**Hand-over after the visit to the packing-machine builder**

They need a compressed-air service unit: filter, pressure regulator with gauge and oil-mist lubricator, one per machine. Dirt, water and wandering pressure are ruining their valves. With our other customers I expect 20,000 a year. Works cost should stay under 15 euros, gauge included.

**Fitting in**
- Rigid, straight pipe, G1/4 to ISO 228 at both ends; fittings enter up to 12 mm.
- Some hang from a 3 mm bracket with a 30.5 mm hole and an M30 x 1.5 ring nut. The bracket reaches 20 mm from the hole's centre towards the outlet.
- At most 90 mm along the pipe, 90 mm deep and 210 mm high, with every control at its limit. At most 700 g, since the pipes carry it.

**Duty**
- Supply 1.5 to 16 bar; the pipework is PN 16, so every pressurised part must bear 16 bar. 5 to 45 °C.
- Outlet settable from 0.5 to 8 bar, holding 8 bar while air flows. It must fall by itself when turned down.
- 600 l/min of free air at 6 bar.
- Setting by hand, under 1 Nm, and safe from knocks and vibration. Gauge to EN 837-1.
- Nothing above 10 micron may pass. Room for 12 cm³ of water, which must leave when the line is vented at night, and by hand under pressure.
- 30 cm³ of VG32 mineral oil. Oil must flow from 50 l/min upwards, at a rate that the user can see and adjust. Both liquid levels must be visible.
- Some machines want dry air: the oiling part must come off, leaving a complete unit.
- Filter changed without tools, pipes in place.

The maker is a pneumatic fittings works. Its tools take four side slides at most, and two people do final assembly by hand.

# The design

**Two blocks in 90 mm of pipe**

Three functions have to share 90 mm. Three separate 40 mm blocks would take 120 mm. One common body would fit, but then nobody could take the oiler off. So I put filter and regulator on one vertical axis, the filter below the ports and the regulator above, and give the lubricator its own block. Two 40 mm blocks make 80 mm. Both blocks keep a G1/4 thread in each end, so the first also works alone.

A double nipple between them would mean swinging one block round the pipe's axis to assemble it. I butt the faces on a 14 x 1.5 O-ring instead, and draw them together with two clamps whose sloping windows slide over lugs on the blocks. At 16 bar the 16.8 mm recess parts the joint with 222 mm² x 1.6 MPa = 355 N. An M2.5 screw at 0.2 Nm pulls about 400 N, so two screws press each clamp down with 800 N. The lugs slope 1.5 in 4.5, and even with friction this closes the joint with well over 355 N. The clamps are steel, because their narrow sides would creep in zinc under that standing load.

**Holding 8 bar with the valve open**

A sliding piston would drag on its seal and make the pressure stick, so I use a rubber diaphragm. It works between an 18 mm plate and a 27 mm chamber, about 22.5 mm effective, or 398 mm². At 8 bar that is 318 N. A 16 bar supply, 8 bar above the outlet, adds 33.2 mm² x 0.8 MPa = 26.5 N on the 6.5 mm seat and the return spring 10 N, 355 N in all. A 30 mm effective diameter would need 565 N for the diaphragm alone.

The control spring is 2.7 mm wire, 15.5 mm outside, with 9 active coils: 81,000 x 2.7⁴ / (8 x 12.8³ x 9) = 28.5 N/mm. The nut travels 16 mm in sixteen turns and compresses the spring 16.1 mm, giving 459 N. With the valve fully open 1.5 mm, 416 N remains, still above 355 N. With its dead coils the spring is solid at about 29.7 mm; the shortest it gets is 32.9 mm.

The price is droop: 28.5 N/mm over 398 mm² is 0.7 bar per millimetre of valve lift. Over the full 1.5 mm that makes 1.1 bar, so 8 bar set at rest doesn't hold once air flows. Half the coils and half the nut's travel would save about 12 + 8 = 20 mm of height, but the drop would be 2.1 bar. Only 4 mm of height is still free, so a smaller drop has to come from the valve: a wider seat that lifts less, or a sensing hole that the passing air sucks on. Either has to be worked out and tried.

The diaphragm carries a relief seat, which rests on the valve stem's tip. When the user turns the pressure down, the diaphragm rises off the tip and air escapes through a 1.5 mm hole and the bonnet's slits.

The M6 adjusting screw is left-hand, so clockwise drives the nut down. At 459 N and a greased friction of 0.12, the thread takes about 0.25 Nm and the 15 mm collar 0.35 Nm, together 0.6 Nm. Pulling the knob up 2.5 mm frees twelve teeth; pushed down, they lock it. One tooth is 30°, or 0.083 mm of nut travel, about 0.06 bar, which is fine enough.

**Getting the air through**

I size the passages for 750 l/min, to have something in hand. A fitting may fill the port for 12 mm, so the inlet's slot lies behind the thread, from 12.5 to 15 mm deep. Where it breaks into the window down to the bowl it is 2.5 x 9.4 mm, about 24 mm². The open valve passes π x 6.5 x 1.3 = 26.5 mm², as the seal gives up 0.2 mm of squeeze first. The cross bore is 28 mm². At 6 bar, 600 l/min is 1.43 l/s, or 60 m/s through the slot.

Ten slanted vanes spin the air in the filter bowl, so that drops hit the wall and run below a baffle. The air then crosses a bought 5 micron element. The element hangs on a holder that unscrews by hand; the deflector above it stays in the body and keeps the valve in.

**A drain that opens itself**

A plain tap would rely on someone remembering it. Here a 1.2 N spring lifts a plunger 1 mm when the bowl has no pressure. Keeping it shut takes about 1.4 N on 44 mm², or 0.3 bar; closing against the escaping air will take more. One turn of the drain knob upwards lifts the plunger under pressure, one turn downwards holds it shut.

**Oil at a twelfth of the flow**

Oil must climb up to 120 mm from the siphon's end to the nozzle's top, which takes 0.01 bar. A fixed throat's pressure drop follows the square of the flow: 0.01 bar at 50 l/min would become 1.4 bar at 600. So a rubber flap closes most of the 6.9 mm throat and bends away as flow grows. Round its 6.6 mm tongue, less the 4 mm hinge, about 2.5 mm² stays open, where 50 l/min at 6 bar runs at 48 m/s, a head of about 0.09 bar before the flap bends. A check ball keeps the oil column up between cycles. A needle with a 4° taper sets the drip, seen through a clear dome.

**Clear bowls at 16 bar**

Glass shatters at a knock. Acrylic is clear but brittle. I take polycarbonate and keep its stress below 14 MPa. The neck, 33.4 mm outside and 28.9 inside, sees 11 MPa at 16 bar. The 4 mm floor, taken as a clamped plate, sees 0.75 x 1.6 x 13² / 4² = 12.7 MPa; the drain's hole in one bowl and a 1 mm sump in the other weaken it locally. That local stress isn't worked out, and 12.7 is already close to 14, so both floors need a finer calculation before release, and then a burst test. The M36 x 1.5 thread carries 1,420 N. A bowl that bursts at 16 bar throws pieces at whoever stands there, so both always carry a metal guard, though it adds to the cost. It is a cup of 0.6 mm aluminium, 39 mm outside, which leaves 1 mm between the two. In steel the pair would weigh 78 g instead of 27 and take the unit past 700 g. The cup's edge is rolled in over the bowl's rim and lies under the block's collar, so it can't drop off. Lugs on the bowl stand in its notches, so a hand on the guard turns both. Four slots, 5 mm wide, show the level.

**Making 20,000 at the price**

Blocks milled from aluminium bar would spend much of the 15 euros on cutting. I die-cast them in zinc, with the front, the rear and the two ports on the four slides allowed. Pockets behind glued ABS covers keep the walls even and save mass. Threads, seats, sealing faces and the small passages are machined, with 0.4 mm of stock on the faces.

The bowls share one outer shape and neck. They, the dome and the nozzle are moulded in polycarbonate; bonnet, knobs, cap, deflector, holder, relief seat, slip ring, venturi and drain plunger in acetal. All need draft and even walls, and outside threads lie in split slides, except the dome's, whose seam would cross its sealing face. Diaphragm, valve seal and flap are pressed in nitrile. Poppet, needle, nipple and drain sleeve are turned brass. Adjusting screw, nut and drain stem are cold-headed, the clamps metal injection moulded, the spring plate stamped, the guards drawn from aluminium sheet, the springs coiled, the diaphragm's polyester ply formed hot, the siphon tube cut from extrusion. Gauge, element, O-rings, ball, screws, clips and labels are bought.

**Putting it together**

Valve, return spring, deflector and filter go in from below. The relief seat is staked through diaphragm and plate and laid in from above, followed by slip ring and control spring. The nut runs onto the screw, whose tip is riveted; then come bonnet, knob, clip and cap. Each bowl first gets its guard, whose edge is rolled over the rim. The drain is built into its bowl and screwed in. In the lubricator I stake the venturi with its flap, drop in the ball, press in the nipple, push on the tube, then fit nozzle, dome and bowl. The clamps join the blocks; covers and gauge come last.

**Check against the brief**

- Envelope: met. 81 mm along the pipe and 80 mm deep, with 90 allowed for each, and 206 mm high of 210, with knob up and drain knob down.
- Mass: met when empty, about 660 g of 700 with the guards. Full bowls add about 44 g of oil and water, which makes 704 g; the buyer must say whether the limit includes them.
- Pipe and bracket: met. The M30 neck has 22 mm of full thread, and the dome's body clears a 20 mm bracket by at least 5 mm. In a closed panel the dome would need its own hole.
- 16 bar and 5 to 45 °C: only the pressure is calculated, as above, and only for the joint and the bowls. Dome, bonnet, diaphragm, castings and the local stress in the bowls' floors must still be worked out at 16 bar. All to be tested, above all the bowls' floors and whether the guards hold the pieces of a burst bowl.
- 0.5 to 8 bar: by calculation the spring reaches 8 bar at full stroke, with 61 N to spare, enough for an effective diaphragm diameter of up to 24.5 mm instead of the estimated 22.5: to be tested. Holding 8 bar set at rest: not met, it falls by up to 1.1 bar. How steadily a setting holds as the supply and the flow change, given the droop, and the fall on turning down: to be tested.
- 600 l/min: to be tested.
- Setting torque: met by calculation, 0.6 Nm against 1 Nm. Hold against knocks and vibration: to be tested.
- Gauge: met, 0 to 16 bar, EN 837-1.
- 10 micron: not shown yet. The element is rated at 5, but its supplier must confirm that nothing above 10 gets through.
- Water: met, 13.6 cm³ for the 12 asked, up to the holder's lower end, though about 0.4 cm³ of it always stays round the drain sleeve's 2 mm head. Emptying at night and by hand under pressure: to be tested. Drain shut at 1.5 bar supply: to be tested; I expect about 0.6 bar.
- Oil: met, 35 cm³ for the 30 asked, though about 3 cm³ lies below the siphon. Feed from 50 l/min: to be tested; I expect about 35.
- Visible levels and drip: met. The guards' slots run from 2.5 mm above the bowls' floors to the level of about 31 cm³ of oil.
- Dry-air version: met, but the joint's recess surrounds the outlet, so a fitting there needs sealant on its thread.
- Filter change: met, by hand, after venting.
- Cost: not costed. Die-cast blocks, the shared bowl shape and moulded acetal serve it, but parts, gauge and the two assemblers' minutes per unit must be added up against the 15 euros before release.

Solvents attack polycarbonate, so such sites need other bowls, dome and nozzle, which aren't designed yet.

The model that follows has neither the wider seat nor the other sensing hole, and with a drop of 1.1 bar the unit can't be released. How far may 8 bar fall when the packing machines draw air? That decides how much the valve must change.

design.py (build123d, millimetres) builds the pieces and their assembly, and ends with product, the parts list, where each made piece names the folder of its shop programs. Its other words: bodies: what moves as one, the first standing still; joins: how the copies of a body hold; joints: a tree, each at 0 in the pose drawn; after: joints that move first; holds_by: the pair that keeps a setting, or hand, or load; stops: copies that meet at the end of a range; couples: gears, screws, belts and cables; followers: pushed along until they touch; springs: their two ends; order: each copy with the way it comes from, and how far; show: about six seconds of the product at work; stands: false if it is held, hung or bolted down; mounted: what a wall, door or bench holds; set: formed after fitting; bends: pressed aside as the other moves; limbs: a latch, tab or flap that bends as part of its piece; yearly: how many are made in a year; spec: the ratings, loads, sizes and flows of such a product. Part 1 of 2:

FILE: design.py
"""Compressed-air service unit, G1/4: a filter-regulator with gauge, blocked to an oil-mist lubricator."""
import math

from build123d import *


# Sizes ending in _Z count from the axis of the ports. A thread is (major diameter, pitch), an O-ring (bore, cord).
AXIS_HEIGHT = 117.5
DRAFT, DIE_DRAFT, PLAY, RUNNING_PLAY = 0.6, 2, 0.2, 0.3
GLAND = 1.2  # room for a 1.5 cord

# Both bodies
WIDTH, BLOCK_H, CORNER_R, EDGE, STOCK = 40, 25, 1.5, 0.8, 0.4
RECESS_W, RECESS_H, RECESS_DEPTH = 7, 21, 5
LUG_ROOT, LUG_TIP, LUG_HEIGHT = (3, 10), (1.5, 7.5), 4.5  # root and tip: thick, long
POCKET_W, POCKET_H, POCKET_DEPTH, PORT_TUBE_D = 29.5, 14.4, 14, 17
PORT, PORT_DEPTH, PORT_DRILL, PORT_DRILL_DEPTH = (13.157, 1.337), 12.5, 11.8, 15  # G1/4, ISO 228 and ISO 1179
COLLAR_D, COLLAR_END_Z = 40, -25
COLLAR_THREAD, COLLAR_CORE, RELIEF_D, RELIEF_W = (36, 1.5), 34.4, 36.4, 2.5  # for bowls and bonnet
BOWL_RELIEF_Z, BOWL_BORE, CEILING_Z = -16.5, 33.6, -9.2
JOINT_RING, JOINT_RECESS = (14, 1.5), 16.8  # the recess grips the ring
CLAMP_W, CLAMP_T, CLAMP_GAP = 10.4, 3.5, 0.5  # the gap under a clamp leaves its wedges room to draw
CLAMP_SCREW, SCREW_LENGTH, SCREW_AT, SCREW_DEPTH, SCREW_DRILL_DEPTH = (2.5, 0.45), 8, (2.6, 7.7), 5.5, 6.5  # 0.2 Nm, with thread lock
COVER_W, COVER_H, COVER_T, SKIRT_T, ARROW_AT = 29.2, 23.5, 1.5, 1.2, (10.5, 6.7)
PEG_HOLE, PEG_LENGTH, PEG_PITCH, PEG_HOLE_DEPTH = 2.5, 2.5, 20, 3
LABEL_W, LABEL_H, LABEL_T, LABEL_Z = 28.5, 5, 0.1, -9

# Regulator body
TOP_Z, BONNET_RELIEF_Z = 23, 14
DIAPHRAGM_D, DIAPHRAGM_Z, CHAMBER_D, CHAMBER_Z = 34, 13, 27, 9.5
VALVE_TUBE_D, VALVE_TUBE_Z, VALVE_BORE, VALVE_THREAD, VALVE_TAP_Z = 17.4, -14.5, 13, (14, 1), -9
SEAT_D, SEAT_Z, RISER_Z, GUIDE_Z, CROSS_D, GUIDE_D = 6.5, -7.5, 1.5, 4, 6, 3  # a cone leads the stem from the riser into its guide
SLOT_D, SLOT_REACH, SLOT_W = 11.5, 4.2, PORT_DRILL_DEPTH - PORT_DEPTH  # behind the inlet's thread, where no fitting covers it
WINDOW_D, WINDOW_AT, WINDOW_Z, WINDOW_WALL = 6, (PORT_DEPTH + SLOT_W / 2 - WIDTH / 2, 10.2), 6, 1.8  # from the slot down to the bowl
BLEED_D, BLEED_X = 2, 6.3  # sensing hole, and air hole to the oil bowl
GAUGE_PORT, GAUGE_DEPTH, GAUGE_DRILL, GAUGE_DRILL_DEPTH, GAUGE_CORE_DEPTH, GAUGE_SEAT = (9.728, 0.907), 8.5, 8.8, 10.5, 14.5, 15  # G1/8

# Bonnet, knob and setting gear
FLANGE_D, FLANGE_Z, PANEL_THREAD, PANEL_FLATS, SHOULDER_Z, BONNET_TURN = 39, 25.5, (30, 1.5), 27, 48.3, -17  # for a 30.5 panel hole
BONNET_Z, BONNET_WALL, NECK_D, ROOF_Z, CROWN_Z = 15.8, 3, 22, 72, 75
TEETH, TOOTH_H, TOOTH_T, TOOTH_POINT = 12, 2.3, 1.2, 0.6
FINGER_W, FINGER_T, FINGER_ROOT_Z, FINGER_END_Z, SLIT = 5, 1.5, 70, 59.7, 1.2
NUB_Z, NUB_D, NUB_W, NUB_CREST, NUB_FOOT = 61, 23.1, 2, 0.9, 2.2
KNOB_D, KNOB_Z, KNOB_TOP_Z, FLUTES, FLUTE_W, FLUTE_DEPTH, FLUTE_Z = 27.4, 56.6, 83.3, 10, 4.2, 0.8, 77.5
KNOB_BORE, BEAD_D, HUB_D, HUB_Z, LIFT = 23, 22.4, 14, 79, 2.5
CAP_D, CAP_H = 24, 1.6
CAP_SEAT, CAP_BARB, CAP_SKIRT, CATCHES, CATCH_W = 20.6, 0.4, 3, 4, 3
ADJUSTER, DRIVE_AF, JOURNAL_D, THRUST_D, THRUST_T, PIN_D = (6, 1), 7, 10, 15, 2, 5  # left-hand thread, square drive; thread and collar are greased
NUT_AF, NUT_T, SPIGOT_D, SPIGOT_H, TURNS, STOP_D, STOP_T = 16, 4.5, 9.4, 2.5, 16, 8, 1.2
SCREW_CLIP, SCREW_LAND = (4, 9, 0.7), 1.2  # DIN 6799: groove, outside, thickness; shaft beyond the groove
NUT_Z = ROOF_Z - THRUST_T - NUT_T
NUT_TRAVEL = TURNS * ADJUSTER[1]

# Diaphragm and valve
MEMBRANE_T, PLY_T, PLY_D, FOLD, SQUEEZE = 1.1, 0.3, 32.4, 0.9, 0.2  # the fabric ply counts in the membrane
PLATE_D, PLATE_BORE, PLATE_T, STUD_D, STUD_BORE, STUD_SHOULDER = 18, 7.7, 1.5, 7.5, 3.5, 9
RIM_BORE, RIM_T, RIM_GLAND, BACKSTOP_BORE, BACKSTOP_T = 30, 2.2, 1.8, 16.6, 3.4
STAKE_H, RELIEF_HOLE, STROKE, RELIEF_LIFT = 2.5, 1.5, 1.5, 1
STEM_D, POPPET_D, POPPET_T, SEAL_T, SEAL_BORE, TAIL_D, TAIL_LENGTH = GUIDE_D - 0.1, 8.5, 1.5, 1.6, 3, 4, 2.5
SPIDER_Z, SPIDER_T, SPIDER_D = -18, 1.5, 6  # the return spring's seat in the deflector
POPPET_Z = SEAT_Z + SQUEEZE - SEAL_T
STEM_TOP = CHAMBER_Z + STROKE - POPPET_Z
SPRING_Z = DIAPHRAGM_Z + MEMBRANE_T + PLATE_T

# Filter
ELEMENT_D, ELEMENT_BORE, ELEMENT_Z, ELEMENT_LENGTH = 19, 14, -49, 24
BAFFLE_D, BAFFLE_Z, BAFFLE_T, STUB_D, STUB_Z, NOTCHES = 25, -54.5, 1.8, 5.5, -66, 4
HOLDER_THREAD, HOLDER_TOP_Z, HOLDER_BORE, HOLDER_TUBE_Z, HOLDER_FLOOR_Z, HOLDER_RIB_T = (12, 1), -20.3, 8.4, -27.5, -32, 2.8
DEFLECTOR_D, DEFLECTOR_Z, DEFLECTOR_H, VANES, VANE_CHORD, VANE_T = 27.8, -23, 3, 10, 5, 1.6
DEFLECTOR_TOP_Z, DEFLECTOR_TUBE_D, DEFLECTOR_BORE = -10.5, 16.4, 10.2
ELEMENT_TOP_Z = ELEMENT_Z + ELEMENT_LENGTH

# Bowls and drain
BOWL_D, BOWL_RIM_D, BOWL_RIM_Z, STEP_Z, FOOT_D, BOTTOM_Z, BOTTOM_R = 36.4, 37.6, -27.5, -71, 33.6, -96.5, 8
BOSS_D, BOSS_Z, FLOOR_Z, GUARD_LUGS, GUARD_LUG_Z, RIB_TURN, BOWL_TURN = 14, -107, -92.5, 4, -33.5, 60, -35
SUMP_D, SUMP_DEPTH = 10, 1
GUARD_T, GUARD_ROOM, GUARD_HOLE, GUARD_R, GUARD_LUG_W, GUARD_SLOT_W, GUARD_SLOT_Z = 0.6, 0.5, 15.5, 5, 4.5, 5, (-90, -36)
BOWL_ID, BOWL_RING, BOWL_RING_Z, BOWL_GROOVE_W, BOWL_LIP_D, BOWL_THREAD_Z = 29, (31, 1.5), -11.7, 2, 33, -23.2
DRAIN_THREAD, SLEEVE_HEAD_D, SLEEVE_HEAD_T = (10, 1), 15, 2
SLEEVE_END_Z, SLEEVE_THREAD_Z, SLEEVE_BORE, SLEEVE_STEP_Z, SLEEVE_KEY, SLEEVE_KEY_Z, SLEEVE_RING = -112, -95.1, 6.8, -105, 5, -109.5, (10, 1.5)
PLUNGER_D, PLUNGER_PIN_D, PLUNGER_TOP_Z = 12, 2.2, -84
PLUNGER_SKIRT, PLUNGER_END_Z, PLUNGER_RING, DRAIN_STROKE = 6.4, -97.2, (6, 1.5), 1
SKIRT_FLUTES, SKIRT_FLUTE_W, SKIRT_CORE = 6, 1, 4.8
DRAIN_STEM_D, DRAIN_COLLAR_D, DRAIN_COLLAR_T, DRAIN_CLIP, DRAIN_GROOVE_W, DRAIN_LAND = 3, 4.6, 1.5, (2.3, 6, 0.6), 0.7, 1  # the clip to DIN 6799
ANCHOR_D, ANCHORS = 2.4, [(-z - 1, -z) for z in (1, 3, 5)]  # grooves that hold the plunger on its stem
DRAIN_FLOOR_Z, DRAIN_HUB_Z, DRAIN_HOLES, DRAIN_HOLE, DRAIN_HOLE_R = -114, -115.8, 6, 1.6, 3.9
DRAIN_KNOB_D, DRAIN_KNOB_Z, DRAIN_FLUTES, DRAIN_WALL = 21.5, -114, 10, 1.5
DRAIN_SEAT_Z = FLOOR_Z + SLEEVE_HEAD_T
PLUNGER_Z = DRAIN_SEAT_Z + DRAIN_STROKE

# Lubricator
DOME_X, TURRET_D, TURRET_Z = -3, 28, 19
DOME_FLANGE_D, DOME_FLANGE_Z, DOME_D, DOME_AF, DOME_RIBS, DOME_RIB_D, DOME_RIB_Z, DOME_TOP_Z, DOME_TURN = 25, 20.5, 22.8, 21, 16, 3, 35, 52, -33
DOME_THREAD, DOME_RING, DOME_END_Z, DOME_TAP_Z, DOME_ID, DOME_TUBE_D, GALLERY_Z = (20, 1), (20, 1.5), 13, 12, 16, 11.5, 10.5
NOZZLE_D, NOZZLE_ID, NOZZLE_ROOF, NOZZLE_TOP_Z, ORIFICE = 14, 8.6, 1.8, 34, 1.5
NOZZLE_RING, NOZZLE_FOOT_Z, NOZZLE_SPIGOT_D, WELL_D, WELL_Z = (11, 1.5), 10.15, 10.6, 14.4, 9
NEEDLE_D, NEEDLE_RING, NEEDLE_RING_Z, NEEDLE_TOP_Z, NEEDLE_SLOT = 5.8, (4, 1), 46.5, 50, (1.5, 1.2)
NEEDLE_THREAD, NEEDLE_SHOULDER_Z, NEEDLE_TIP, NEEDLE_ROOT, NEEDLE_TAPER, NEEDLE_TURNS = (8, 0.75), 42, 1.25, 1.55, 4.3, 2  # a taper of 4 degrees
VENTURI_D, VENTURI_X, THROAT_D, MIXER_D, VENTURI_NOSE, STAKE_LIP = 11.2, -4.4, 6.9, 8.2, (9.2, 7.4), 0.3
FLAP_X, FLAP_T, FLAP_BORE, TONGUE_D, TONGUE_T, HINGE_W = -0.6, 1.4, 9.6, 6.6, 1, 4
OIL_HOLE, OIL_R, DRIP_X, CHANNEL_W, CHANNEL_DEPTH = 1.5, 8.6, 1, 2.5, 1
SIPHON_D, SIPHON_R, SIPHON_TURN, SIPHON_END_Z = 5, 10, 75, -86
SIPHON_BORE, SIPHON_TOP_Z, BALL_D, BALL_BORE, BALL_ROOM = 3, -9.7, 3, 3.5, 4
SOCKET_D, SOCKET_FIT, SOCKET_Z, NIPPLE_BORE, BALL_SEAT_D, BARB_D, BARB_Z, NIPPLE_END_Z = 5, 0.025, -3, 1.8, 3.2, 3.6, -12.7, -16

# Gauge, EN 837-1, 0 to 16 bar; its heights count from the back of its case
GAUGE_D, GAUGE_Y, GAUGE_H, DIAL_H, POINTER_H = 42, -34.5, 24, 19, 21
SCALE_R, SCALE_BAR, SWEEP, ZERO, POINTER_R, POINTER_W, DIAL_SCREW_AT = 11.5, 16, 270, 225, 15.5, 1.1, (4.7, -12)
SQUARE, SQUARE_LENGTH, SHANK_LENGTH, DIAL_SCREW, DIAL_SCREW_LENGTH = 14, 12, 10, (2, 0.4), 4

# Springs
SPRINGS = {  # wire, outside, active coils, fitted length, free length
    "control": (2.7, 15.5, 9, NUT_Z - SPRING_Z, 50),
    "return": (0.6, 5.8, 4, POPPET_Z - POPPET_T - SPIDER_Z, 11.2),
    "drain": (0.4, 5.7, 6, PLUNGER_END_Z - SLEEVE_STEP_Z, 12.5),
}

HALF = WIDTH / 2
BOTTOM = (Align.CENTER, Align.CENTER, Align.MIN)
CUT = Mode.SUBTRACT
# The bodies' faces; each normal points out.
INLET, OUTLET = Plane.YZ.reverse().offset(HALF), Plane.YZ.offset(HALF)
FRONT, REAR = Plane.XZ.offset(HALF), Plane.XZ.rotated((180, 0, 0)).offset(HALF)


def lean(height, angle=DRAFT):
    """What draft takes off a diameter over that height."""
    return 2 * abs(height) * math.tan(math.radians(angle))


def ring_seat(ring):
    """Outside diameter of the recess for an O-ring that is squeezed along its axis."""
    return ring[0] + 2.4 * ring[1]


def turned(*outline, mode=Mode.ADD, at=Location()):
    """Revolves corners (diameter, z) or (diameter, z, radius) about the z axis of at."""
    with BuildSketch() as section:
        Polygon(*[(d / 2, z) for d, z, *_ in outline], align=None)
        for d, z, radius in (corner for corner in outline if len(corner) == 3):
            fillet(section.vertices().sort_by_distance((d / 2, z, 0))[0], radius)
    return revolve(at * (Plane.XZ * section.sketch), Axis.Z.located(at), mode=mode)


def rod(d, start, end, draft=0, mode=Mode.ADD, at=Location()):
    """A cylinder along the z axis of at, of diameter d at start and narrowing towards end."""
    return turned((0, start), (d, start), (d - lean(end - start, draft), end), (0, end), mode=mode, at=at)


def drilled(face, d, depth, spots=((0, 0),), draft=0):
    for spot in spots:
        rod(d, STOCK, -depth, draft, CUT, face.location * Pos(*spot))


def screw_spots(side):
    """The clamp screw of one body in a front or rear recess; side is +1 at its outlet."""
    return [(side * (HALF - SCREW_AT[0]), side * SCREW_AT[1])]


PEG_SPOTS = [(x * PEG_PITCH / 2, y * PEG_PITCH / 2) for x in (-1, 1) for y in (-1, 1)]


def block_casting():
    """What both castings share: block, clamp recesses and lugs, pockets, cored ports and the bowl's collar."""
    with BuildPart() as block:
        Box(WIDTH + 2 * STOCK, WIDTH, BLOCK_H)
        fillet(block.edges().filter_by(Axis.Z), CORNER_R)
        chamfer(block.edges().group_by(Axis.Z)[-1], EDGE)
        for face in (FRONT, REAR):
            with BuildSketch(face):
                with GridLocations(WIDTH, 0, 2, 1):
                    RectangleRounded(2 * RECESS_W, RECESS_H, 0.8)
            extrude(amount=-RECESS_DEPTH, taper=DIE_DRAFT, mode=CUT)
            with BuildSketch(face):
                RectangleRounded(POCKET_W, POCKET_H, 1)
            extrude(amount=-POCKET_DEPTH, taper=1, mode=CUT)
            for side in (-1, 1):
                for (thick, long), depth in ((LUG_ROOT, RECESS_DEPTH), (LUG_TIP, RECESS_DEPTH - LUG_HEIGHT)):
                    with BuildSketch(face.offset(-depth)):
                        with Locations((side * (HALF + (STOCK - thick) / 2), 0)):
                            Rectangle(thick + STOCK, long)
                loft(ruled=True)
        rod(COLLAR_D - 0.1, -BLOCK_H / 2, COLLAR_END_Z - STOCK, 1)
        rod(PORT_TUBE_D, -HALF, HALF, at=ALONG_FLOW)
        add([port_core(face) for face in (INLET, OUTLET)], mode=CUT)
    return block.part


def port_core(face):
    return rod(PORT_DRILL - 0.5, STOCK, STOCK - PORT_DRILL_DEPTH, 1, Mode.PRIVATE, face.location)


def machine_block(joint_side):
    """Faces, ports, bowl seat and fixing holes of either body."""
    for face in (INLET, OUTLET):
        split(bisect_by=face, keep=Keep.BOTTOM)
        drilled(face, PORT_DRILL, PORT_DRILL_DEPTH)
        drilled(face, PORT[0], PORT_DEPTH)
    split(bisect_by=Plane.XY.offset(COLLAR_END_Z))
    for face in (FRONT, REAR):
        drilled(face, PEG_HOLE, PEG_HOLE_DEPTH, PEG_SPOTS)
        floor = face.offset(-RECESS_DEPTH)
        drilled(floor, CLAMP_SCREW[0] - CLAMP_SCREW[1], SCREW_DRILL_DEPTH, screw_spots(joint_side))
        drilled(floor, CLAMP_SCREW[0], SCREW_DEPTH, screw_spots(joint_side))
    inside, relief_top = BOWL_BORE - 4, BOWL_RELIEF_Z + RELIEF_W
    turned((inside, COLLAR_END_Z), (COLLAR_THREAD[0], COLLAR_END_Z), (COLLAR_THREAD[0], BOWL_RELIEF_Z), (RELIEF_D, BOWL_RELIEF_Z), (RELIEF_D, relief_top),
           (COLLAR_CORE, relief_top), (BOWL_BORE, relief_top + 0.8), (BOWL_BORE, CEILING_Z), (inside, CEILING_Z), mode=CUT)


def regulator_casting():
    with BuildPart() as body:
        add(block_casting())
        rod(COLLAR_D - 0.1, BLOCK_H / 2 - EDGE, TOP_Z + STOCK, 1)
        rod(GAUGE_SEAT, 0, -POCKET_DEPTH, -1, at=FRONT.location)
        with BuildSketch(FRONT):
            Rectangle(GAUGE_SEAT - 4, POCKET_H + 1)
        extrude(amount=-POCKET_DEPTH, taper=-1)
        with BuildSketch():  # walls round the valve chamber and the window, where these pass the pockets
            Circle(VALVE_TUBE_D / 2)
            with Locations(WINDOW_AT):
                Circle(WINDOW_D / 2 + WINDOW_WALL)
                Trapezoid(WINDOW_D + 2 * WINDOW_WALL + lean(WINDOW_D, DIE_DRAFT), WINDOW_D, 90 - DIE_DRAFT, align=(Align.CENTER, Align.MAX))
        extrude(amount=POCKET_H / 2, both=True)
        add([port_core(face) for face in (INLET, OUTLET)], mode=CUT)
        drilled(FRONT, GAUGE_DRILL - 0.4, GAUGE_DRILL_DEPTH - STOCK, draft=1.5)
        drilled(FRONT, 2 * BLEED_D, GAUGE_CORE_DEPTH, draft=1.5)
        rod(COLLAR_CORE - 0.6, TOP_Z + STOCK, DIAPHRAGM_Z + STOCK, DIE_DRAFT, CUT)
        turned((0, TOP_Z), (CHAMBER_D + lean(TOP_Z - DIAPHRAGM_Z, 3), TOP_Z), (CHAMBER_D - lean(DIAPHRAGM_Z - CHAMBER_Z, 3), CHAMBER_Z, 1), (0, CHAMBER_Z), mode=CUT)
        rod(BOWL_BORE, COLLAR_END_Z - STOCK, CEILING_Z, 1.5, CUT)
        rod(VALVE_TUBE_D + 0.2, CEILING_Z, VALVE_TUBE_Z - STOCK, 2.5)
        rod(VALVE_BORE - 0.4, VALVE_TUBE_Z - STOCK, SEAT_Z - STOCK, 1.5, CUT)
        rod(SEAT_D - 0.4, SEAT_Z - STOCK, RISER_Z, DIE_DRAFT, CUT)
        rod(SEAT_D - 0.4 - lean(RISER_Z - SEAT_Z + STOCK, DIE_DRAFT), RISER_Z, GUIDE_Z, 30, CUT)
        rod(WINDOW_D, CEILING_Z, WINDOW_Z, DIE_DRAFT, CUT, Pos(WINDOW_AT))
    return body.part


def make_regulator_body():
    with BuildPart() as body:
        add(regulator_casting())
        machine_block(+1)
        split(bisect_by=Plane.XY.offset(TOP_Z), keep=Keep.BOTTOM)
        relief_top = BONNET_RELIEF_Z + RELIEF_W
        turned((0, TOP_Z), (COLLAR_THREAD[0], TOP_Z), (COLLAR_THREAD[0], relief_top), (RELIEF_D, relief_top), (RELIEF_D, BONNET_RELIEF_Z),
               (COLLAR_CORE, BONNET_RELIEF_Z), (COLLAR_CORE, DIAPHRAGM_Z), (0, DIAPHRAGM_Z), mode=CUT)
        rod(VALVE_TUBE_D + 1, COLLAR_END_Z, VALVE_TUBE_Z, mode=CUT)
        for d, z in ((VALVE_THREAD[0], VALVE_TAP_Z), (VALVE_BORE, SEAT_Z), (SEAT_D, RISER_Z), (GUIDE_D, TOP_Z)):
            rod(d, VALVE_TUBE_Z, z, mode=CUT)
        drilled(OUTLET, CROSS_D, HALF)
        drilled(OUTLET, JOINT_RECESS, GLAND)
        with BuildSketch(Plane.YZ.offset(PORT_DEPTH - HALF)):
            SlotCenterPoint((SLOT_REACH / 2, 0), (SLOT_REACH, 0), SLOT_D)
        extrude(amount=SLOT_W, mode=CUT)
        rod(BLEED_D, TOP_Z, 0, mode=CUT, at=Pos(BLEED_X, 0))
        for d, depth in ((GAUGE_PORT[0], GAUGE_DEPTH), (GAUGE_DRILL, GAUGE_DRILL_DEPTH), (BLEED_D, HALF)):
            drilled(FRONT, d, depth)
    return body.part


TURRET = Pos(DOME_X, 0)
SIPHON, OIL_WAY = (TURRET * Pos(Vector(r, 0).rotate(Axis.Z, SIPHON_TURN)) for r in (SIPHON_R, OIL_R))


def lubricator_casting():
    with BuildPart() as body:
        add(block_casting())
        turned((0, BLOCK_H / 2), (TURRET_D, BLOCK_H / 2), (TURRET_D - lean(TURRET_Z - BLOCK_H / 2, DIE_DRAFT), TURRET_Z + STOCK, 1), (0, TURRET_Z + STOCK), at=TURRET)
        for place, d, top in ((SIPHON, SOCKET_D, SOCKET_Z + BALL_ROOM + 2), (OIL_WAY, OIL_HOLE, POCKET_H / 2)):  # walls round the oil's way
            with BuildSketch(Plane.XZ.offset(-place.position.Y - d / 2 - 1.6)):
                with Locations((place.position.X, top)):
                    Rectangle(d + 3, top + POCKET_H / 2, align=(Align.CENTER, Align.MAX))
            extrude(amount=d + 3.5, taper=-DIE_DRAFT)
        rod(DOME_THREAD[0] - 1.5, TURRET_Z + STOCK, GALLERY_Z + STOCK, DIE_DRAFT, CUT, TURRET)
        rod(NOZZLE_D - 0.5, GALLERY_Z + STOCK, WELL_Z + STOCK, 5, CUT, TURRET)
        rod(BOWL_BORE, COLLAR_END_Z - STOCK, CEILING_Z, 1.5, CUT)
        for d, z in ((SOCKET_D - 0.2, SOCKET_Z), (BALL_BORE, SOCKET_Z + BALL_ROOM)):
            rod(d - 0.5, CEILING_Z, z - STOCK, DIE_DRAFT, CUT, SIPHON)
        drilled(INLET, VENTURI_D - 0.7, HALF + FLAP_X - STOCK, draft=1.5)
        drilled(OUTLET, MIXER_D, HALF - FLAP_X + STOCK, draft=1.5)
    return body.part


def make_lubricator_body(staked=True):
    with BuildPart() as body:
        add(lubricator_casting())
        machine_block(-1)
        split(bisect_by=Plane.XY.offset(TURRET_Z), keep=Keep.BOTTOM)
        drilled(INLET, VENTURI_D, HALF + FLAP_X)
        drilled(OUTLET, MIXER_D, HALF - FLAP_X)
        for d, z in ((ring_seat(DOME_RING), TURRET_Z - GLAND), (DOME_THREAD[0], DOME_TAP_Z), (DOME_THREAD[0] - DOME_THREAD[1], GALLERY_Z), (WELL_D, WELL_Z)):
            rod(d, TURRET_Z, z, mode=CUT, at=TURRET)
        with BuildSketch(Plane.XY.offset(WELL_Z)):  # leads the drops to the jet behind the flap
            SlotCenterPoint(((DOME_X + DRIP_X) / 2, 0), (DRIP_X, 0), CHANNEL_W)
        extrude(amount=-CHANNEL_DEPTH, mode=CUT)
        rod(OIL_HOLE, WELL_Z, 0, mode=CUT, at=Pos(DRIP_X, 0))
        rod(BLEED_D, CEILING_Z, 0, mode=CUT, at=Pos(-BLEED_X, 0))
        for d, z in ((SOCKET_D, SOCKET_Z - 0.6), (SOCKET_D - 0.2, SOCKET_Z), (BALL_BORE, SOCKET_Z + BALL_ROOM)):
            rod(d, CEILING_Z, z, mode=CUT, at=SIPHON)
        rod(OIL_HOLE, GALLERY_Z, SOCKET_Z + BALL_ROOM - 0.5, mode=CUT, at=OIL_WAY)  # off the ball's axis, so that the ball can't shut it
        if staked:  # lugs in front of the venturi
            with BuildSketch(Plane.YZ.offset(VENTURI_X)):
                with PolarLocations(VENTURI_D / 2, 6):
                    Rectangle(2 * STAKE_LIP, 2)
            extrude(amount=PORT_DRILL_DEPTH - HALF - VENTURI_X)
    return body.part


def clamp_window():
    with BuildPart() as window:
        for (thick, long), z in ((LUG_ROOT, 0), (LUG_TIP, LUG_HEIGHT)):
            with BuildSketch(Plane.XY.offset(z - CLAMP_GAP)):
                RectangleRounded(2 * thick, long + 2 * PLAY, PLAY)
        loft(ruled=True)
    return window.part


def make_clamp():
    """A steel frame whose sloping window draws two lugs together."""
    with BuildPart() as clamp:
        with BuildSketch():
            RectangleRounded(CLAMP_W, RECESS_H - 0.6, 0.8)
        extrude(amount=CLAMP_T, taper=DRAFT)
        add(clamp_window(), mode=CUT)
        for side in (-1, 1):
            rod(CLAMP_SCREW[0] + 0.5, CLAMP_T, 0, DRAFT, CUT, Pos(-side * SCREW_AT[0], side * SCREW_AT[1]))
    return clamp.part


def make_cover():
    with BuildPart() as cover:
        Box(COVER_W, COVER_H, COVER_T, align=BOTTOM)
        chamfer(cover.edges().group_by(Axis.Z)[-1], 0.25)
        with BuildSketch(Plane.XY.offset(COVER_T)):  # flow arrows
            with Locations(*[(side * ARROW_AT[0], ARROW_AT[1]) for side in (-1, 1)]), GridLocations(1.6, 0, 2, 1):
                Polygon((-1, 1.3), (-0.2, 1.3), (1, 0), (-0.2, -1.3), (-1, -1.3), (0.2, 0), align=None)
        extrude(amount=0.2)
        with BuildSketch():  # side walls that close the pockets
            with GridLocations(COVER_W - SKIRT_T, 0, 2, 1):
                Rectangle(SKIRT_T, RECESS_H - 1)
        extrude(amount=PLAY - RECESS_DEPTH, taper=1)
        for spot in PEG_SPOTS:
            rod(PEG_HOLE - PLAY, 0, -PEG_LENGTH, DIE_DRAFT, at=Pos(*spot))
    return cover.part


def make_gauge_cover():
    with BuildPart() as cover:
        add(make_cover())
        Hole(GAUGE_PORT[0] / 2 + 1)
    return cover.part


def make_bonnet():
    big, panel = COLLAR_THREAD[0], PANEL_THREAD[0]
    skirt, throat, ledge = big - 2 * BONNET_WALL, panel - 2 * BONNET_WALL, SHOULDER_Z - BONNET_WALL
    with BuildPart() as bonnet:
        turned((skirt, BONNET_Z), (big - 2, BONNET_Z), (big, BONNET_Z + 1), (big, TOP_Z), (FLANGE_D, TOP_Z, 0.4), (FLANGE_D, FLANGE_Z, 0.5), (panel, FLANGE_Z, 0.5),
               (panel, SHOULDER_Z - 0.8), (panel - 1.6, SHOULDER_Z), (NECK_D, SHOULDER_Z, 0.6), (NECK_D, CROWN_Z), (JOURNAL_D + RUNNING_PLAY, CROWN_Z),
               (JOURNAL_D + RUNNING_PLAY, ledge), (throat - lean(ledge - TOP_Z), ledge, 1), (throat, TOP_Z, 1), (skirt - lean(TOP_Z - BONNET_Z), TOP_Z - 1.5, 1))
        with BuildSketch(Plane.XY.offset(FLANGE_Z)):
            with GridLocations(0, PANEL_FLATS + 4, 1, 2):
                Rectangle(panel, 4)
        extrude(amount=SHOULDER_Z - FLANGE_Z, mode=CUT)
        add(bonnet_pocket(), mode=CUT)
        # Two fingers hold the knob up or down; their slits vent the bonnet.
        with BuildSketch(Plane.XZ):
            with Locations((0, FINGER_END_Z - SLIT)):
                Rectangle(FINGER_W + 2 * SLIT, FINGER_ROOT_Z - FINGER_END_Z + SLIT, align=(Align.CENTER, Align.MIN))
            with Locations((0, FINGER_END_Z)):
                Rectangle(FINGER_W, CROWN_Z, align=(Align.CENTER, Align.MIN), mode=CUT)
        extrude(amount=NECK_D / 2, both=True, mode=CUT)
        with BuildPart():
            foot, crest = NUB_FOOT / 2, NUB_CREST / 2
            turned((NECK_D - 1, -foot), (NECK_D, -foot), (NUB_D, -crest), (NUB_D, crest), (NECK_D, foot), (NECK_D - 1, foot), at=Pos(0, 0, NUB_Z))
            Box(NUB_W, WIDTH, CROWN_Z, align=BOTTOM, mode=Mode.INTERSECT)
        add(Pos(0, 0, CROWN_Z) * Rot(0, 0, 180 / TEETH) * lock_teeth(HUB_D + 1))
    return bonnet.part


def lock_teeth(inside):
    """A crown of pointed teeth, which find the gaps of their mates."""
    half, flank = TOOTH_T / 2, TOOTH_H - TOOTH_POINT
    with BuildPart() as teeth:
        with BuildSketch(*[Plane(place * ALONG_FLOW) for place in PolarLocations(inside / 2, TEETH)]):
            Polygon((-half, 0), (half, 0), (half - 0.03, flank), (0.1, TOOTH_H), (-0.1, TOOTH_H), (0.03 - half, flank), align=None)
        extrude(amount=(NECK_D - 1 - inside) / 2)
    return teeth.part


def bonnet_pocket():
    """The nut's hexagon, and the room behind the fingers."""
    with BuildPart() as pocket:
        with BuildSketch(Plane.XY.offset(ROOF_Z)):
            RegularPolygon((NUT_AF + RUNNING_PLAY) / 2, 6, major_radius=False)
        extrude(amount=TOP_Z - ROOF_Z, taper=-DRAFT)
        with BuildSketch(Plane.XY.offset(FINGER_ROOT_Z)):
            Rectangle(FINGER_W + 2 * SLIT, NECK_D - 2 * FINGER_T - 0.6)
        extrude(amount=TOP_Z - FINGER_ROOT_Z, taper=-DRAFT)
    return pocket.part


CAP_WELL, CATCH_Z = CAP_SEAT + 2 * CAP_BARB, KNOB_TOP_Z - CAP_SKIRT / 2


def catch_windows():
    with BuildPart() as windows:
        with BuildSketch(Plane.XY.offset(CATCH_Z)):
            with PolarLocations(CAP_WELL / 2 + 0.1, CATCHES, start_angle=45):
                Rectangle(1.2, CATCH_W, align=(Align.MAX, Align.CENTER))
        extrude(amount=CROWN_Z + TOOTH_H - CATCH_Z, taper=-1)
    return windows.part


def make_knob():
    floor, bead, mouth = CROWN_Z + TOOTH_H + RUNNING_PLAY, NUB_Z - LIFT / 2, KNOB_BORE + lean(CROWN_Z - KNOB_Z)
    with BuildPart() as knob:
        turned((mouth + 0.1, KNOB_Z), (KNOB_D - lean(FLUTE_Z - KNOB_Z), KNOB_Z), (KNOB_D, FLUTE_Z), (KNOB_D - lean(KNOB_TOP_Z - FLUTE_Z, 1), KNOB_TOP_Z - 2, 4),
               (CAP_D + 0.6, KNOB_TOP_Z), (CAP_WELL + lean(KNOB_TOP_Z - HUB_Z, 1), KNOB_TOP_Z), (CAP_WELL, HUB_Z, 0.5),
               (0, HUB_Z), (0, CROWN_Z), (HUB_D - lean(TOOTH_H, 1), CROWN_Z), (HUB_D, floor, 0.5), (KNOB_BORE - 0.1, floor, 0.5),
               (mouth - 0.1, bead + 0.7), (BEAD_D, bead + 0.15), (BEAD_D, bead - 0.15), (mouth - 0.05, bead - 0.7))
        with BuildSketch(Plane.XY.offset(FLUTE_Z)):
            with PolarLocations(KNOB_D / 2 - FLUTE_DEPTH + 1, FLUTES, start_angle=2):
                Rectangle(2, FLUTE_W)
        extrude(amount=KNOB_Z - FLUTE_Z, taper=-DRAFT, mode=CUT)
        add(Pos(0, 0, floor) * Rot(180, 0, 0) * lock_teeth(HUB_D - 1))
        with BuildSketch(Plane.XY.offset(CATCH_Z)):  # catches for the cap, each over a window
            with PolarLocations(CAP_SEAT / 2, CATCHES, start_angle=45):
                Rectangle(1, CATCH_W - PLAY, align=(Align.MIN, Align.CENTER))
        extrude(amount=KNOB_TOP_Z - CATCH_Z)
        add(catch_windows(), mode=CUT)
        with BuildSketch(Plane.XY.offset(HUB_Z)):
            Rectangle(DRIVE_AF + PLAY, DRIVE_AF + PLAY)
        extrude(amount=CROWN_Z - HUB_Z, taper=-DRAFT, mode=CUT)
    return knob.part


def make_cap():
    seat, catch = CAP_SEAT - 0.1, -CAP_SKIRT / 2
    with BuildPart() as cap:
        turned((0, CAP_H), (CAP_D / 2, CAP_H - 0.1, 50), (CAP_D, CAP_H - 0.5, 0.5), (CAP_D, 0), (seat, 0), (seat, catch), (seat + 2 * CAP_BARB, catch),
               (seat + 2 * CAP_BARB, catch - 0.3), (seat - 0.2, -CAP_SKIRT), (seat - 2, -CAP_SKIRT), (seat - 2, 0.35, 0.4), (0, 0.35))
    return cap.part


CLIP_Z, STOP_Z = HUB_Z + LIFT, NUT_Z - SPIGOT_H - NUT_TRAVEL
ADJUSTER_BLANK = ADJUSTER[0] - 0.65 * ADJUSTER[1]
DRIVE_Z, CLIP_GROOVE_W = (CROWN_Z - RUNNING_PLAY, CLIP_Z - 0.2), SCREW_CLIP[2] + 0.05
SCREW_TOP_Z, SCREW_TIP_Z = CLIP_Z + CLIP_GROOVE_W + SCREW_LAND, STOP_Z - STOP_T * (STOP_D / ADJUSTER[0]) ** 2


def make_adjusting_screw(riveted=True):
    """The nut runs between the thrust collar and the tip, which is riveted over once the nut is on."""
    d, under = ADJUSTER[0], ROOF_Z - THRUST_T
    tip = [(0, STOP_Z - STOP_T), (STOP_D, STOP_Z - STOP_T), (STOP_D, STOP_Z), (d, STOP_Z)] if riveted else [(0, SCREW_TIP_Z), (d, SCREW_TIP_Z)]
    with BuildPart() as screw:
        turned(*tip, (d, under - ADJUSTER[1]), (ADJUSTER_BLANK, under - ADJUSTER[1]), (ADJUSTER_BLANK, under), (THRUST_D, under, 0.4), (THRUST_D, ROOF_Z, 0.4),
               (JOURNAL_D, ROOF_Z), (JOURNAL_D, DRIVE_Z[0]), (PIN_D, DRIVE_Z[0]), (PIN_D, SCREW_TOP_Z, 0.2), (0, SCREW_TOP_Z))
        with BuildSketch(Plane.XY.offset(DRIVE_Z[0])):
            Rectangle(DRIVE_AF, DRIVE_AF)
        extrude(amount=DRIVE_Z[1] - DRIVE_Z[0])
        turned((SCREW_CLIP[0], CLIP_Z), (THRUST_D, CLIP_Z), (THRUST_D, CLIP_Z + CLIP_GROOVE_W), (SCREW_CLIP[0], CLIP_Z + CLIP_GROOVE_W), mode=CUT)
    return screw.part


def make_spring_nut():
    with BuildPart() as nut:
        with BuildSketch():
            RegularPolygon(NUT_AF / 2, 6, major_radius=False)
        extrude(amount=NUT_T)
        rod(SPIGOT_D, 0, -SPIGOT_H)
        turned((0, -SPIGOT_H), (ADJUSTER[0], -SPIGOT_H), (ADJUSTER[0], NUT_T - 1), (ADJUSTER[0] + 2, NUT_T), (0, NUT_T), mode=CUT)
    return nut.part


def make_spring(name):
    wire, outside, _, fitted, _ = SPRINGS[name]
    return make_tube(outside, outside - 2 * wire, fitted)


def make_tube(outside, bore, length):
    with BuildPart() as tube:
        Cylinder(outside / 2, length, align=BOTTOM)
        Hole(bore / 2)
    return tube.part


def folded_sheet(low, high, outside):
    """A layer of the membrane, with its fold between plate and rim."""
    start, end, middle = STUD_SHOULDER / 2, outside / 2, (PLATE_D + CHAMBER_D) / 4
    with BuildPart() as sheet:
        with BuildSketch(Plane.XZ):
            with BuildLine():
                for z in (low, high):
                    half = (CHAMBER_D - PLATE_D) / 4 - 0.4 * (2 - z / MEMBRANE_T)
                    Line((start, z), (middle - half, z))
                    ThreePointArc((middle - half, z), (middle, z + FOLD), (middle + half, z))
                    Line((middle + half, z), (end, z))
                for r in (start, end):
                    Line((r, low), (r, high))
            make_face()
        revolve(axis=Axis.Z)
    return sheet.part


def make_diaphragm_ply():
    """Polyester fabric on the spring's side, which carries the pressure across the fold."""
    return folded_sheet(MEMBRANE_T - PLY_T, MEMBRANE_T, PLY_D)


def make_diaphragm():
    """One fold between two beads: the plate squeezes the inner one, the slip ring the rim, in which the ply ends."""
    with BuildPart() as diaphragm:
        add(folded_sheet(0, MEMBRANE_T - PLY_T, PLY_D))
        for bore, low, high in ((STUD_SHOULDER, -SQUEEZE, 0), (RIM_BORE, (RIM_GLAND - RIM_T) / 2, (RIM_GLAND + RIM_T) / 2)):
            outside = bore + DIAPHRAGM_D - RIM_BORE
            turned((bore, low), (outside, low), (outside, high), (bore, high))
        add(make_diaphragm_ply(), mode=CUT)
    return diaphragm.part


def make_relief_seat(staked=True):
    """The plate lies on a shoulder; the hollow stud is staked over it, clear of the relief hole, and centres the spring."""
    foot, top = CHAMBER_Z + STROKE - DIAPHRAGM_Z, MEMBRANE_T + PLATE_T
    end = top + STAKE_H * (1 if staked else (SPIGOT_D**2 - STUD_BORE**2) / (STUD_D**2 - STUD_BORE**2))
    head = [(STUD_D, top), (SPIGOT_D, top), (SPIGOT_D, end)] if staked else [(STUD_D, end)]
    with BuildPart() as seat:
        turned((STEM_D, foot), (STUD_D, foot), (STUD_D + 1, -PLATE_T), (PLATE_D, -PLATE_T), (PLATE_D, 0, 0.5), (STUD_SHOULDER, 0), (STUD_SHOULDER, MEMBRANE_T),
               (STUD_D, MEMBRANE_T), *head, (STUD_BORE, end), (STUD_BORE, 0), (RELIEF_HOLE, 0), (RELIEF_HOLE, foot + (STEM_D - RELIEF_HOLE) / 2))
    return seat.part


def make_slip_ring():
    """Its lip hooks the diaphragm's rim, and its roof stops the spring plate when air is relieved."""
    flange, wall, roof = BONNET_Z - DIAPHRAGM_Z, RIM_BORE - 2 * RUNNING_PLAY, MEMBRANE_T + PLATE_T + RELIEF_LIFT
    top = roof + BACKSTOP_T
    with BuildPart() as ring:
        turned((CHAMBER_D, MEMBRANE_T, 0.4), (wall, MEMBRANE_T), (wall, RIM_GLAND), (DIAPHRAGM_D, RIM_GLAND), (DIAPHRAGM_D, flange), (wall, flange),
               (wall - lean(top - flange), top, 1), (BACKSTOP_BORE, top), (BACKSTOP_BORE + lean(BACKSTOP_T), roof), (CHAMBER_D, roof, 1))
    return ring.part


def make_spring_plate():
    return make_tube(PLATE_D, PLATE_BORE, PLATE_T)


# From the tip down: cone for the relief seat, stem, collar and neck for the seal, head, tail for the spring.
POPPET = [(1, STEM_TOP + (STEM_D - 1) / 2), (STEM_D, STEM_TOP), (STEM_D, SEAL_T + 1), (TAIL_D, SEAL_T + 0.45), (TAIL_D, SEAL_T), (SEAL_BORE, SEAL_T), (SEAL_BORE, 0),
          (POPPET_D, 0), (POPPET_D, -POPPET_T), (TAIL_D, -POPPET_T), (TAIL_D, -POPPET_T - TAIL_LENGTH)]


def make_poppet():
    with BuildPart() as poppet:
        turned((0, POPPET[0][1]), *POPPET, (0, POPPET[-1][1]))
    return poppet.part


def make_valve_seal():
    """Vulcanised onto the poppet's head and into its neck."""
    return make_tube(POPPET_D, SEAL_BORE, SEAL_T)


def make_deflector():
    """Screwed into the body, it keeps the valve in while the element is changed; the holder screws into it from below."""
    neck, socket, roof, low = VALVE_THREAD[0], HOLDER_THREAD[0], SPIDER_Z - SPIDER_T, DEFLECTOR_Z - DEFLECTOR_H
    cup, hub, shroud = ELEMENT_D + PLAY, ELEMENT_D + 2.4, DEFLECTOR_D - 2.2
    with BuildPart() as deflector:
        turned((DEFLECTOR_BORE + lean(DEFLECTOR_TOP_Z - roof), DEFLECTOR_TOP_Z), (neck - 1.2, DEFLECTOR_TOP_Z), (neck, DEFLECTOR_TOP_Z - 0.6), (neck, VALVE_TUBE_Z),
               (DEFLECTOR_TUBE_D - lean(VALVE_TUBE_Z - DEFLECTOR_Z), VALVE_TUBE_Z), (DEFLECTOR_TUBE_D, DEFLECTOR_Z, 0.5), (hub, DEFLECTOR_Z), (hub, low), (cup, low),
               (cup, ELEMENT_TOP_Z), (socket, ELEMENT_TOP_Z), (socket, roof), (DEFLECTOR_BORE, roof))
        with BuildSketch(Plane.XY.offset(roof)):
            Circle(SPIDER_D / 2)
            with PolarLocations(0, 3):
                Rectangle(socket / 2, SPIDER_T, align=(Align.MIN, Align.CENTER))
        extrude(amount=SPIDER_T)
        rod(TAIL_D, SPIDER_Z, SPIDER_Z + 1.5, 5)
        turned((shroud, DEFLECTOR_Z), (DEFLECTOR_D, DEFLECTOR_Z), (DEFLECTOR_D, low), (shroud, low))
        with BuildSketch(*[Plane(place * ALONG_FLOW) for place in PolarLocations(cup / 2 + 0.3, VANES)]):
            Polygon((VANE_CHORD / 2, DEFLECTOR_Z), (VANE_CHORD / 2 - VANE_T, DEFLECTOR_Z), (-VANE_CHORD / 2, low), (VANE_T - VANE_CHORD / 2, low), align=None)
        extrude(amount=(shroud - cup) / 2)
    return deflector.part


def make_element_holder():
    """A threaded tube, a cross of ribs inside the element, and the baffle."""
    neck, rib, half, rim_top = HOLDER_THREAD[0], ELEMENT_BORE - 0.6, HOLDER_RIB_T / 2, BAFFLE_Z + BAFFLE_T
    with BuildPart() as holder:
        turned((0, HOLDER_TOP_Z), (neck - 1.2, HOLDER_TOP_Z), (neck, HOLDER_TOP_Z - 0.6), (neck, HOLDER_TUBE_Z), (0, HOLDER_TUBE_Z))
        with BuildSketch(Plane.XY.offset(ELEMENT_Z)):
            with PolarLocations(0, 4):
                Polygon((0, -half), (rib / 2, 0.2 - half), (rib / 2, half - 0.2), (0, half), align=None)
        extrude(amount=ELEMENT_TOP_Z - 1 - ELEMENT_Z)
        rod(HOLDER_BORE, HOLDER_TOP_Z, HOLDER_FLOOR_Z, DRAFT, CUT)
        under = ELEMENT_Z - BAFFLE_T
        turned((0, ELEMENT_Z), (ELEMENT_D, ELEMENT_Z), (BAFFLE_D, rim_top), (BAFFLE_D - 0.1, BAFFLE_Z), (BAFFLE_D - 2.4, BAFFLE_Z), (ELEMENT_D - 1.6, under, 1),
               (STUB_D + lean(under - STUB_Z), under, 1), (STUB_D, STUB_Z, 0.5), (STUB_D - 2.4, STUB_Z), (STUB_D - 2.4 - lean(under - STUB_Z), under), (0, under))
        add(baffle_notches(), mode=CUT)
    return holder.part


def baffle_notches():
    with BuildPart() as notches:
        with BuildSketch(Plane.XY.offset(BAFFLE_Z)):
            with PolarLocations(BAFFLE_D / 2, NOTCHES, start_angle=45):
                Rectangle(3, 4)
        extrude(amount=ELEMENT_Z - BAFFLE_Z, taper=DIE_DRAFT)
    return notches.part


def bowl_shell():
    big, land, neck, top = COLLAR_THREAD[0], BOWL_BORE - PLAY, BOWL_BORE - 2 * GLAND, CEILING_Z - 0.5
    gland, lip, waist = BOWL_RING_Z - BOWL_GROOVE_W / 2, BOWL_RING_Z + BOWL_GROOVE_W / 2, BOWL_D - lean(STEP_Z - BOWL_RIM_Z)
    rim = COLLAR_END_Z - GUARD_T  # the guard's edge lies between collar and rim
    with BuildPart() as bowl:
        turned((BOWL_ID, top), (BOWL_LIP_D, top, 0.4), (BOWL_LIP_D, lip), (neck, lip, 0.25), (neck, gland, 0.25), (land, gland),
               (land, BOWL_RELIEF_Z + 0.7), (big, BOWL_RELIEF_Z - 0.5), (big, BOWL_THREAD_Z),
               (land + 0.4, BOWL_THREAD_Z - 0.6, 0.4), (land + 0.4, rim, 0.4), (BOWL_RIM_D, rim),
               (BOWL_RIM_D - 0.1, BOWL_RIM_Z), (BOWL_D, BOWL_RIM_Z), (waist, STEP_Z), (FOOT_D, STEP_Z - 2), (FOOT_D - lean(BOTTOM_Z - STEP_Z), BOTTOM_Z, BOTTOM_R),
               (BOSS_D, BOTTOM_Z, 1), (BOSS_D - lean(BOSS_Z - BOTTOM_Z, 1), BOSS_Z, 0.5), (0, BOSS_Z), (0, FLOOR_Z), (BOWL_ID - lean(FLOOR_Z - top, 1), FLOOR_Z, BOTTOM_R - 3))
        with BuildSketch(Plane.XY.offset(rim)):  # lugs by which the guard turns the bowl
            with PolarLocations(BOWL_RIM_D / 2 - 0.6, GUARD_LUGS):
                Rectangle(2, GUARD_LUG_W)
        extrude(amount=GUARD_LUG_Z - rim, taper=1)
        with BuildSketch(Plane.XY.offset(STEP_Z)):  # ribs on the foot; the guard covers them, so the hand grips the guard instead
            with PolarLocations(FOOT_D / 2 - 0.4, GUARD_LUGS, start_angle=RIB_TURN):
                Rectangle(2.4, 2.2)
        extrude(amount=BOTTOM_Z + BOTTOM_R - STEP_Z, taper=1)
    return bowl.part


def make_filter_bowl():
    with BuildPart() as bowl:
        add(bowl_shell())
        d, seat = DRAIN_THREAD[0], ring_seat(SLEEVE_RING)
        turned((0, FLOOR_Z), (seat, FLOOR_Z), (seat, FLOOR_Z - GLAND, 0.4), (d + PLAY, FLOOR_Z - GLAND), (d + PLAY, BOTTOM_Z), (d, BOTTOM_Z), (d, BOSS_Z), (0, BOSS_Z), mode=CUT)
    return bowl.part


def make_oil_bowl():
    with BuildPart() as bowl:
        add(bowl_shell())
        rod(DRAIN_THREAD[0] - 1, BOSS_Z, BOTTOM_Z, 1, CUT)
        rod(SUMP_D, FLOOR_Z, FLOOR_Z - SUMP_DEPTH, 15, CUT)
    return bowl.part


def make_bowl_guard(rolled=True):
    """A drawn cup. Its edge is rolled in over the bowl's rim, and the bowl's lugs stand in its notches."""
    inside, edge, top, floor = BOWL_RIM_D + PLAY, COLLAR_THREAD[0], COLLAR_END_Z, BOTTOM_Z - GUARD_ROOM
    outside, straight = inside + 2 * GUARD_T, top + (inside - edge) / 2
    lip = [(inside, top - GUARD_T), (edge, top - GUARD_T), (edge, top), (outside, top)] if rolled else [(inside, straight), (outside, straight)]
    with BuildPart() as guard:
        turned((GUARD_HOLE, floor), (inside, floor, GUARD_R), *lip, (outside, floor - GUARD_T, GUARD_R + GUARD_T), (GUARD_HOLE, floor - GUARD_T))
        # Notches for the lugs, and slots that show the level, one of them in front
        for start, low, high, width in ((0, GUARD_LUG_Z - PLAY, 0, GUARD_LUG_W + 2 * PLAY), (-90 - BOWL_TURN, *GUARD_SLOT_Z, GUARD_SLOT_W)):
            with BuildSketch(Plane.XY.offset(low)):
                with PolarLocations(inside / 2, GUARD_LUGS, start_angle=start):
                    Rectangle(4, width)
            extrude(amount=high - low, mode=CUT)
    return guard.part


def make_drain_sleeve():
    d = DRAIN_THREAD[0]
    with BuildPart() as sleeve:
        turned((SLEEVE_BORE, DRAIN_SEAT_Z), (SLEEVE_HEAD_D, DRAIN_SEAT_Z), (SLEEVE_HEAD_D, FLOOR_Z), (d, FLOOR_Z), (d, SLEEVE_END_Z + 0.6), (d - 1.2, SLEEVE_END_Z),
               (SLEEVE_BORE, SLEEVE_END_Z), (SLEEVE_BORE, SLEEVE_KEY_Z), (0, SLEEVE_KEY_Z), (0, SLEEVE_STEP_Z), (SLEEVE_BORE, SLEEVE_STEP_Z))
        chamfer(sleeve.edges().group_by(Axis.Z)[-1].sort_by(SortBy.LENGTH)[-1], 0.4)
        with BuildSketch(Plane.XY.offset(SLEEVE_END_Z)):  # takes the key, seats the spring, and lets the water by the stem
            RegularPolygon(SLEEVE_KEY / 2, 6, major_radius=False)
        extrude(amount=SLEEVE_STEP_Z - SLEEVE_END_Z, mode=CUT)
    return sleeve.part


# Plunger and stem count from the plunger's rim. The knob's floor lies between the stem's collar and its clip, with one stroke of play.
DRAIN_COLLAR_Z, DRAIN_CLIP_Z, SKIRT_Z = DRAIN_FLOOR_Z + DRAIN_STROKE - PLUNGER_Z, DRAIN_HUB_Z - PLUNGER_Z, PLUNGER_END_Z - PLUNGER_Z
DRAIN_TIP_Z, DRAIN_TURN = DRAIN_CLIP_Z - DRAIN_GROOVE_W - DRAIN_LAND, 360 * DRAIN_STROKE / DRAIN_THREAD[1]
DRAIN_STEM = [(0, DRAIN_TIP_Z), (DRAIN_STEM_D, DRAIN_TIP_Z), (DRAIN_STEM_D, DRAIN_COLLAR_Z), (DRAIN_COLLAR_D, DRAIN_COLLAR_Z),
              (DRAIN_COLLAR_D, DRAIN_COLLAR_Z + DRAIN_COLLAR_T - 0.4), (DRAIN_STEM_D, DRAIN_COLLAR_Z + DRAIN_COLLAR_T), (DRAIN_STEM_D, 0), (0, 0)]


def make_drain_stem():
    with BuildPart() as stem:
        turned(*DRAIN_STEM)
        for d, low, high in ((DRAIN_CLIP[0], DRAIN_CLIP_Z - DRAIN_GROOVE_W, DRAIN_CLIP_Z), *[(ANCHOR_D, *anchor) for anchor in ANCHORS]):
            turned((d, low), (DRAIN_COLLAR_D, low), (DRAIN_COLLAR_D, high), (d, high), mode=CUT)
    return stem.part


def make_drain_plunger():
    """Its skirt runs in the sleeve and keeps the O-ring captive. Lifted under pressure, it leaves the ring on the seat, and the water runs over it and down the flutes."""
    top, seat = PLUNGER_TOP_Z - PLUNGER_Z, ring_seat((PLUNGER_SKIRT, PLUNGER_RING[1]))
    with BuildPart() as plunger:
        turned((0, top), (PLUNGER_PIN_D - 0.2, top, 0.6), (PLUNGER_PIN_D, GLAND + 1.6, 0.4), (PLUNGER_D - 0.2, GLAND + 1.2, 0.8), (PLUNGER_D, 0),
               (seat, 0), (seat, GLAND, 0.3), (PLUNGER_SKIRT, GLAND, 0.3), (PLUNGER_SKIRT - lean(GLAND - SKIRT_Z), SKIRT_Z), (0, SKIRT_Z))
        with BuildSketch(Plane.XY.offset(GLAND)):
            with PolarLocations(SKIRT_CORE / 2, SKIRT_FLUTES):
                Rectangle((PLUNGER_SKIRT - SKIRT_CORE) / 2 + 0.4, SKIRT_FLUTE_W, align=(Align.MIN, Align.CENTER))
        extrude(amount=SKIRT_Z - GLAND, taper=-DRAFT, mode=CUT)
        add(make_drain_stem(), mode=CUT)
    return plunger.part


def make_drain_knob():
    """One turn up, the floor holds it open against the pressure; one turn down, the clip holds it shut."""
    end, stop, recess = DRAIN_KNOB_Z, BOSS_Z - DRAIN_STROKE, BOSS_D + PLAY
    hub, inside, hole, under = DRAIN_THREAD[0] + 2 * DRAIN_WALL, DRAIN_KNOB_D - 2 * DRAIN_WALL - 1, DRAIN_STEM_D + RUNNING_PLAY, stop - DRAIN_WALL
    with BuildPart() as knob:
        turned((DRAIN_THREAD[0], stop), (recess, stop), (recess, BOSS_Z), (recess + 1.6, BOSS_Z), (DRAIN_KNOB_D, stop), (DRAIN_KNOB_D - lean(end - BOSS_Z, 1), end, 0.4),
               (inside + 0.2, end), (inside, under, 0.5), (hub + 0.2, under, 0.5), (hub, DRAIN_HUB_Z, 1.2), (hole, DRAIN_HUB_Z), (hole, DRAIN_FLOOR_Z), (DRAIN_THREAD[0], DRAIN_FLOOR_Z))
        for place in PolarLocations(DRAIN_KNOB_D / 2 + 2.5, DRAIN_FLUTES, start_angle=180 / DRAIN_FLUTES):
            rod(6, BOSS_Z, end, -1, CUT, place)
        for place in PolarLocations(DRAIN_HOLE_R, DRAIN_HOLES):  # the water's way past the clip
            rod(DRAIN_HOLE, DRAIN_HUB_Z, DRAIN_FLOOR_Z, mode=CUT, at=place)
    return knob.part


NEEDLE_STOP_Z = NEEDLE_SHOULDER_Z + NEEDLE_TURNS * NEEDLE_THREAD[1]
NOZZLE_TOP_D = NOZZLE_D - lean(NOZZLE_TOP_Z - NOZZLE_FOOT_Z)
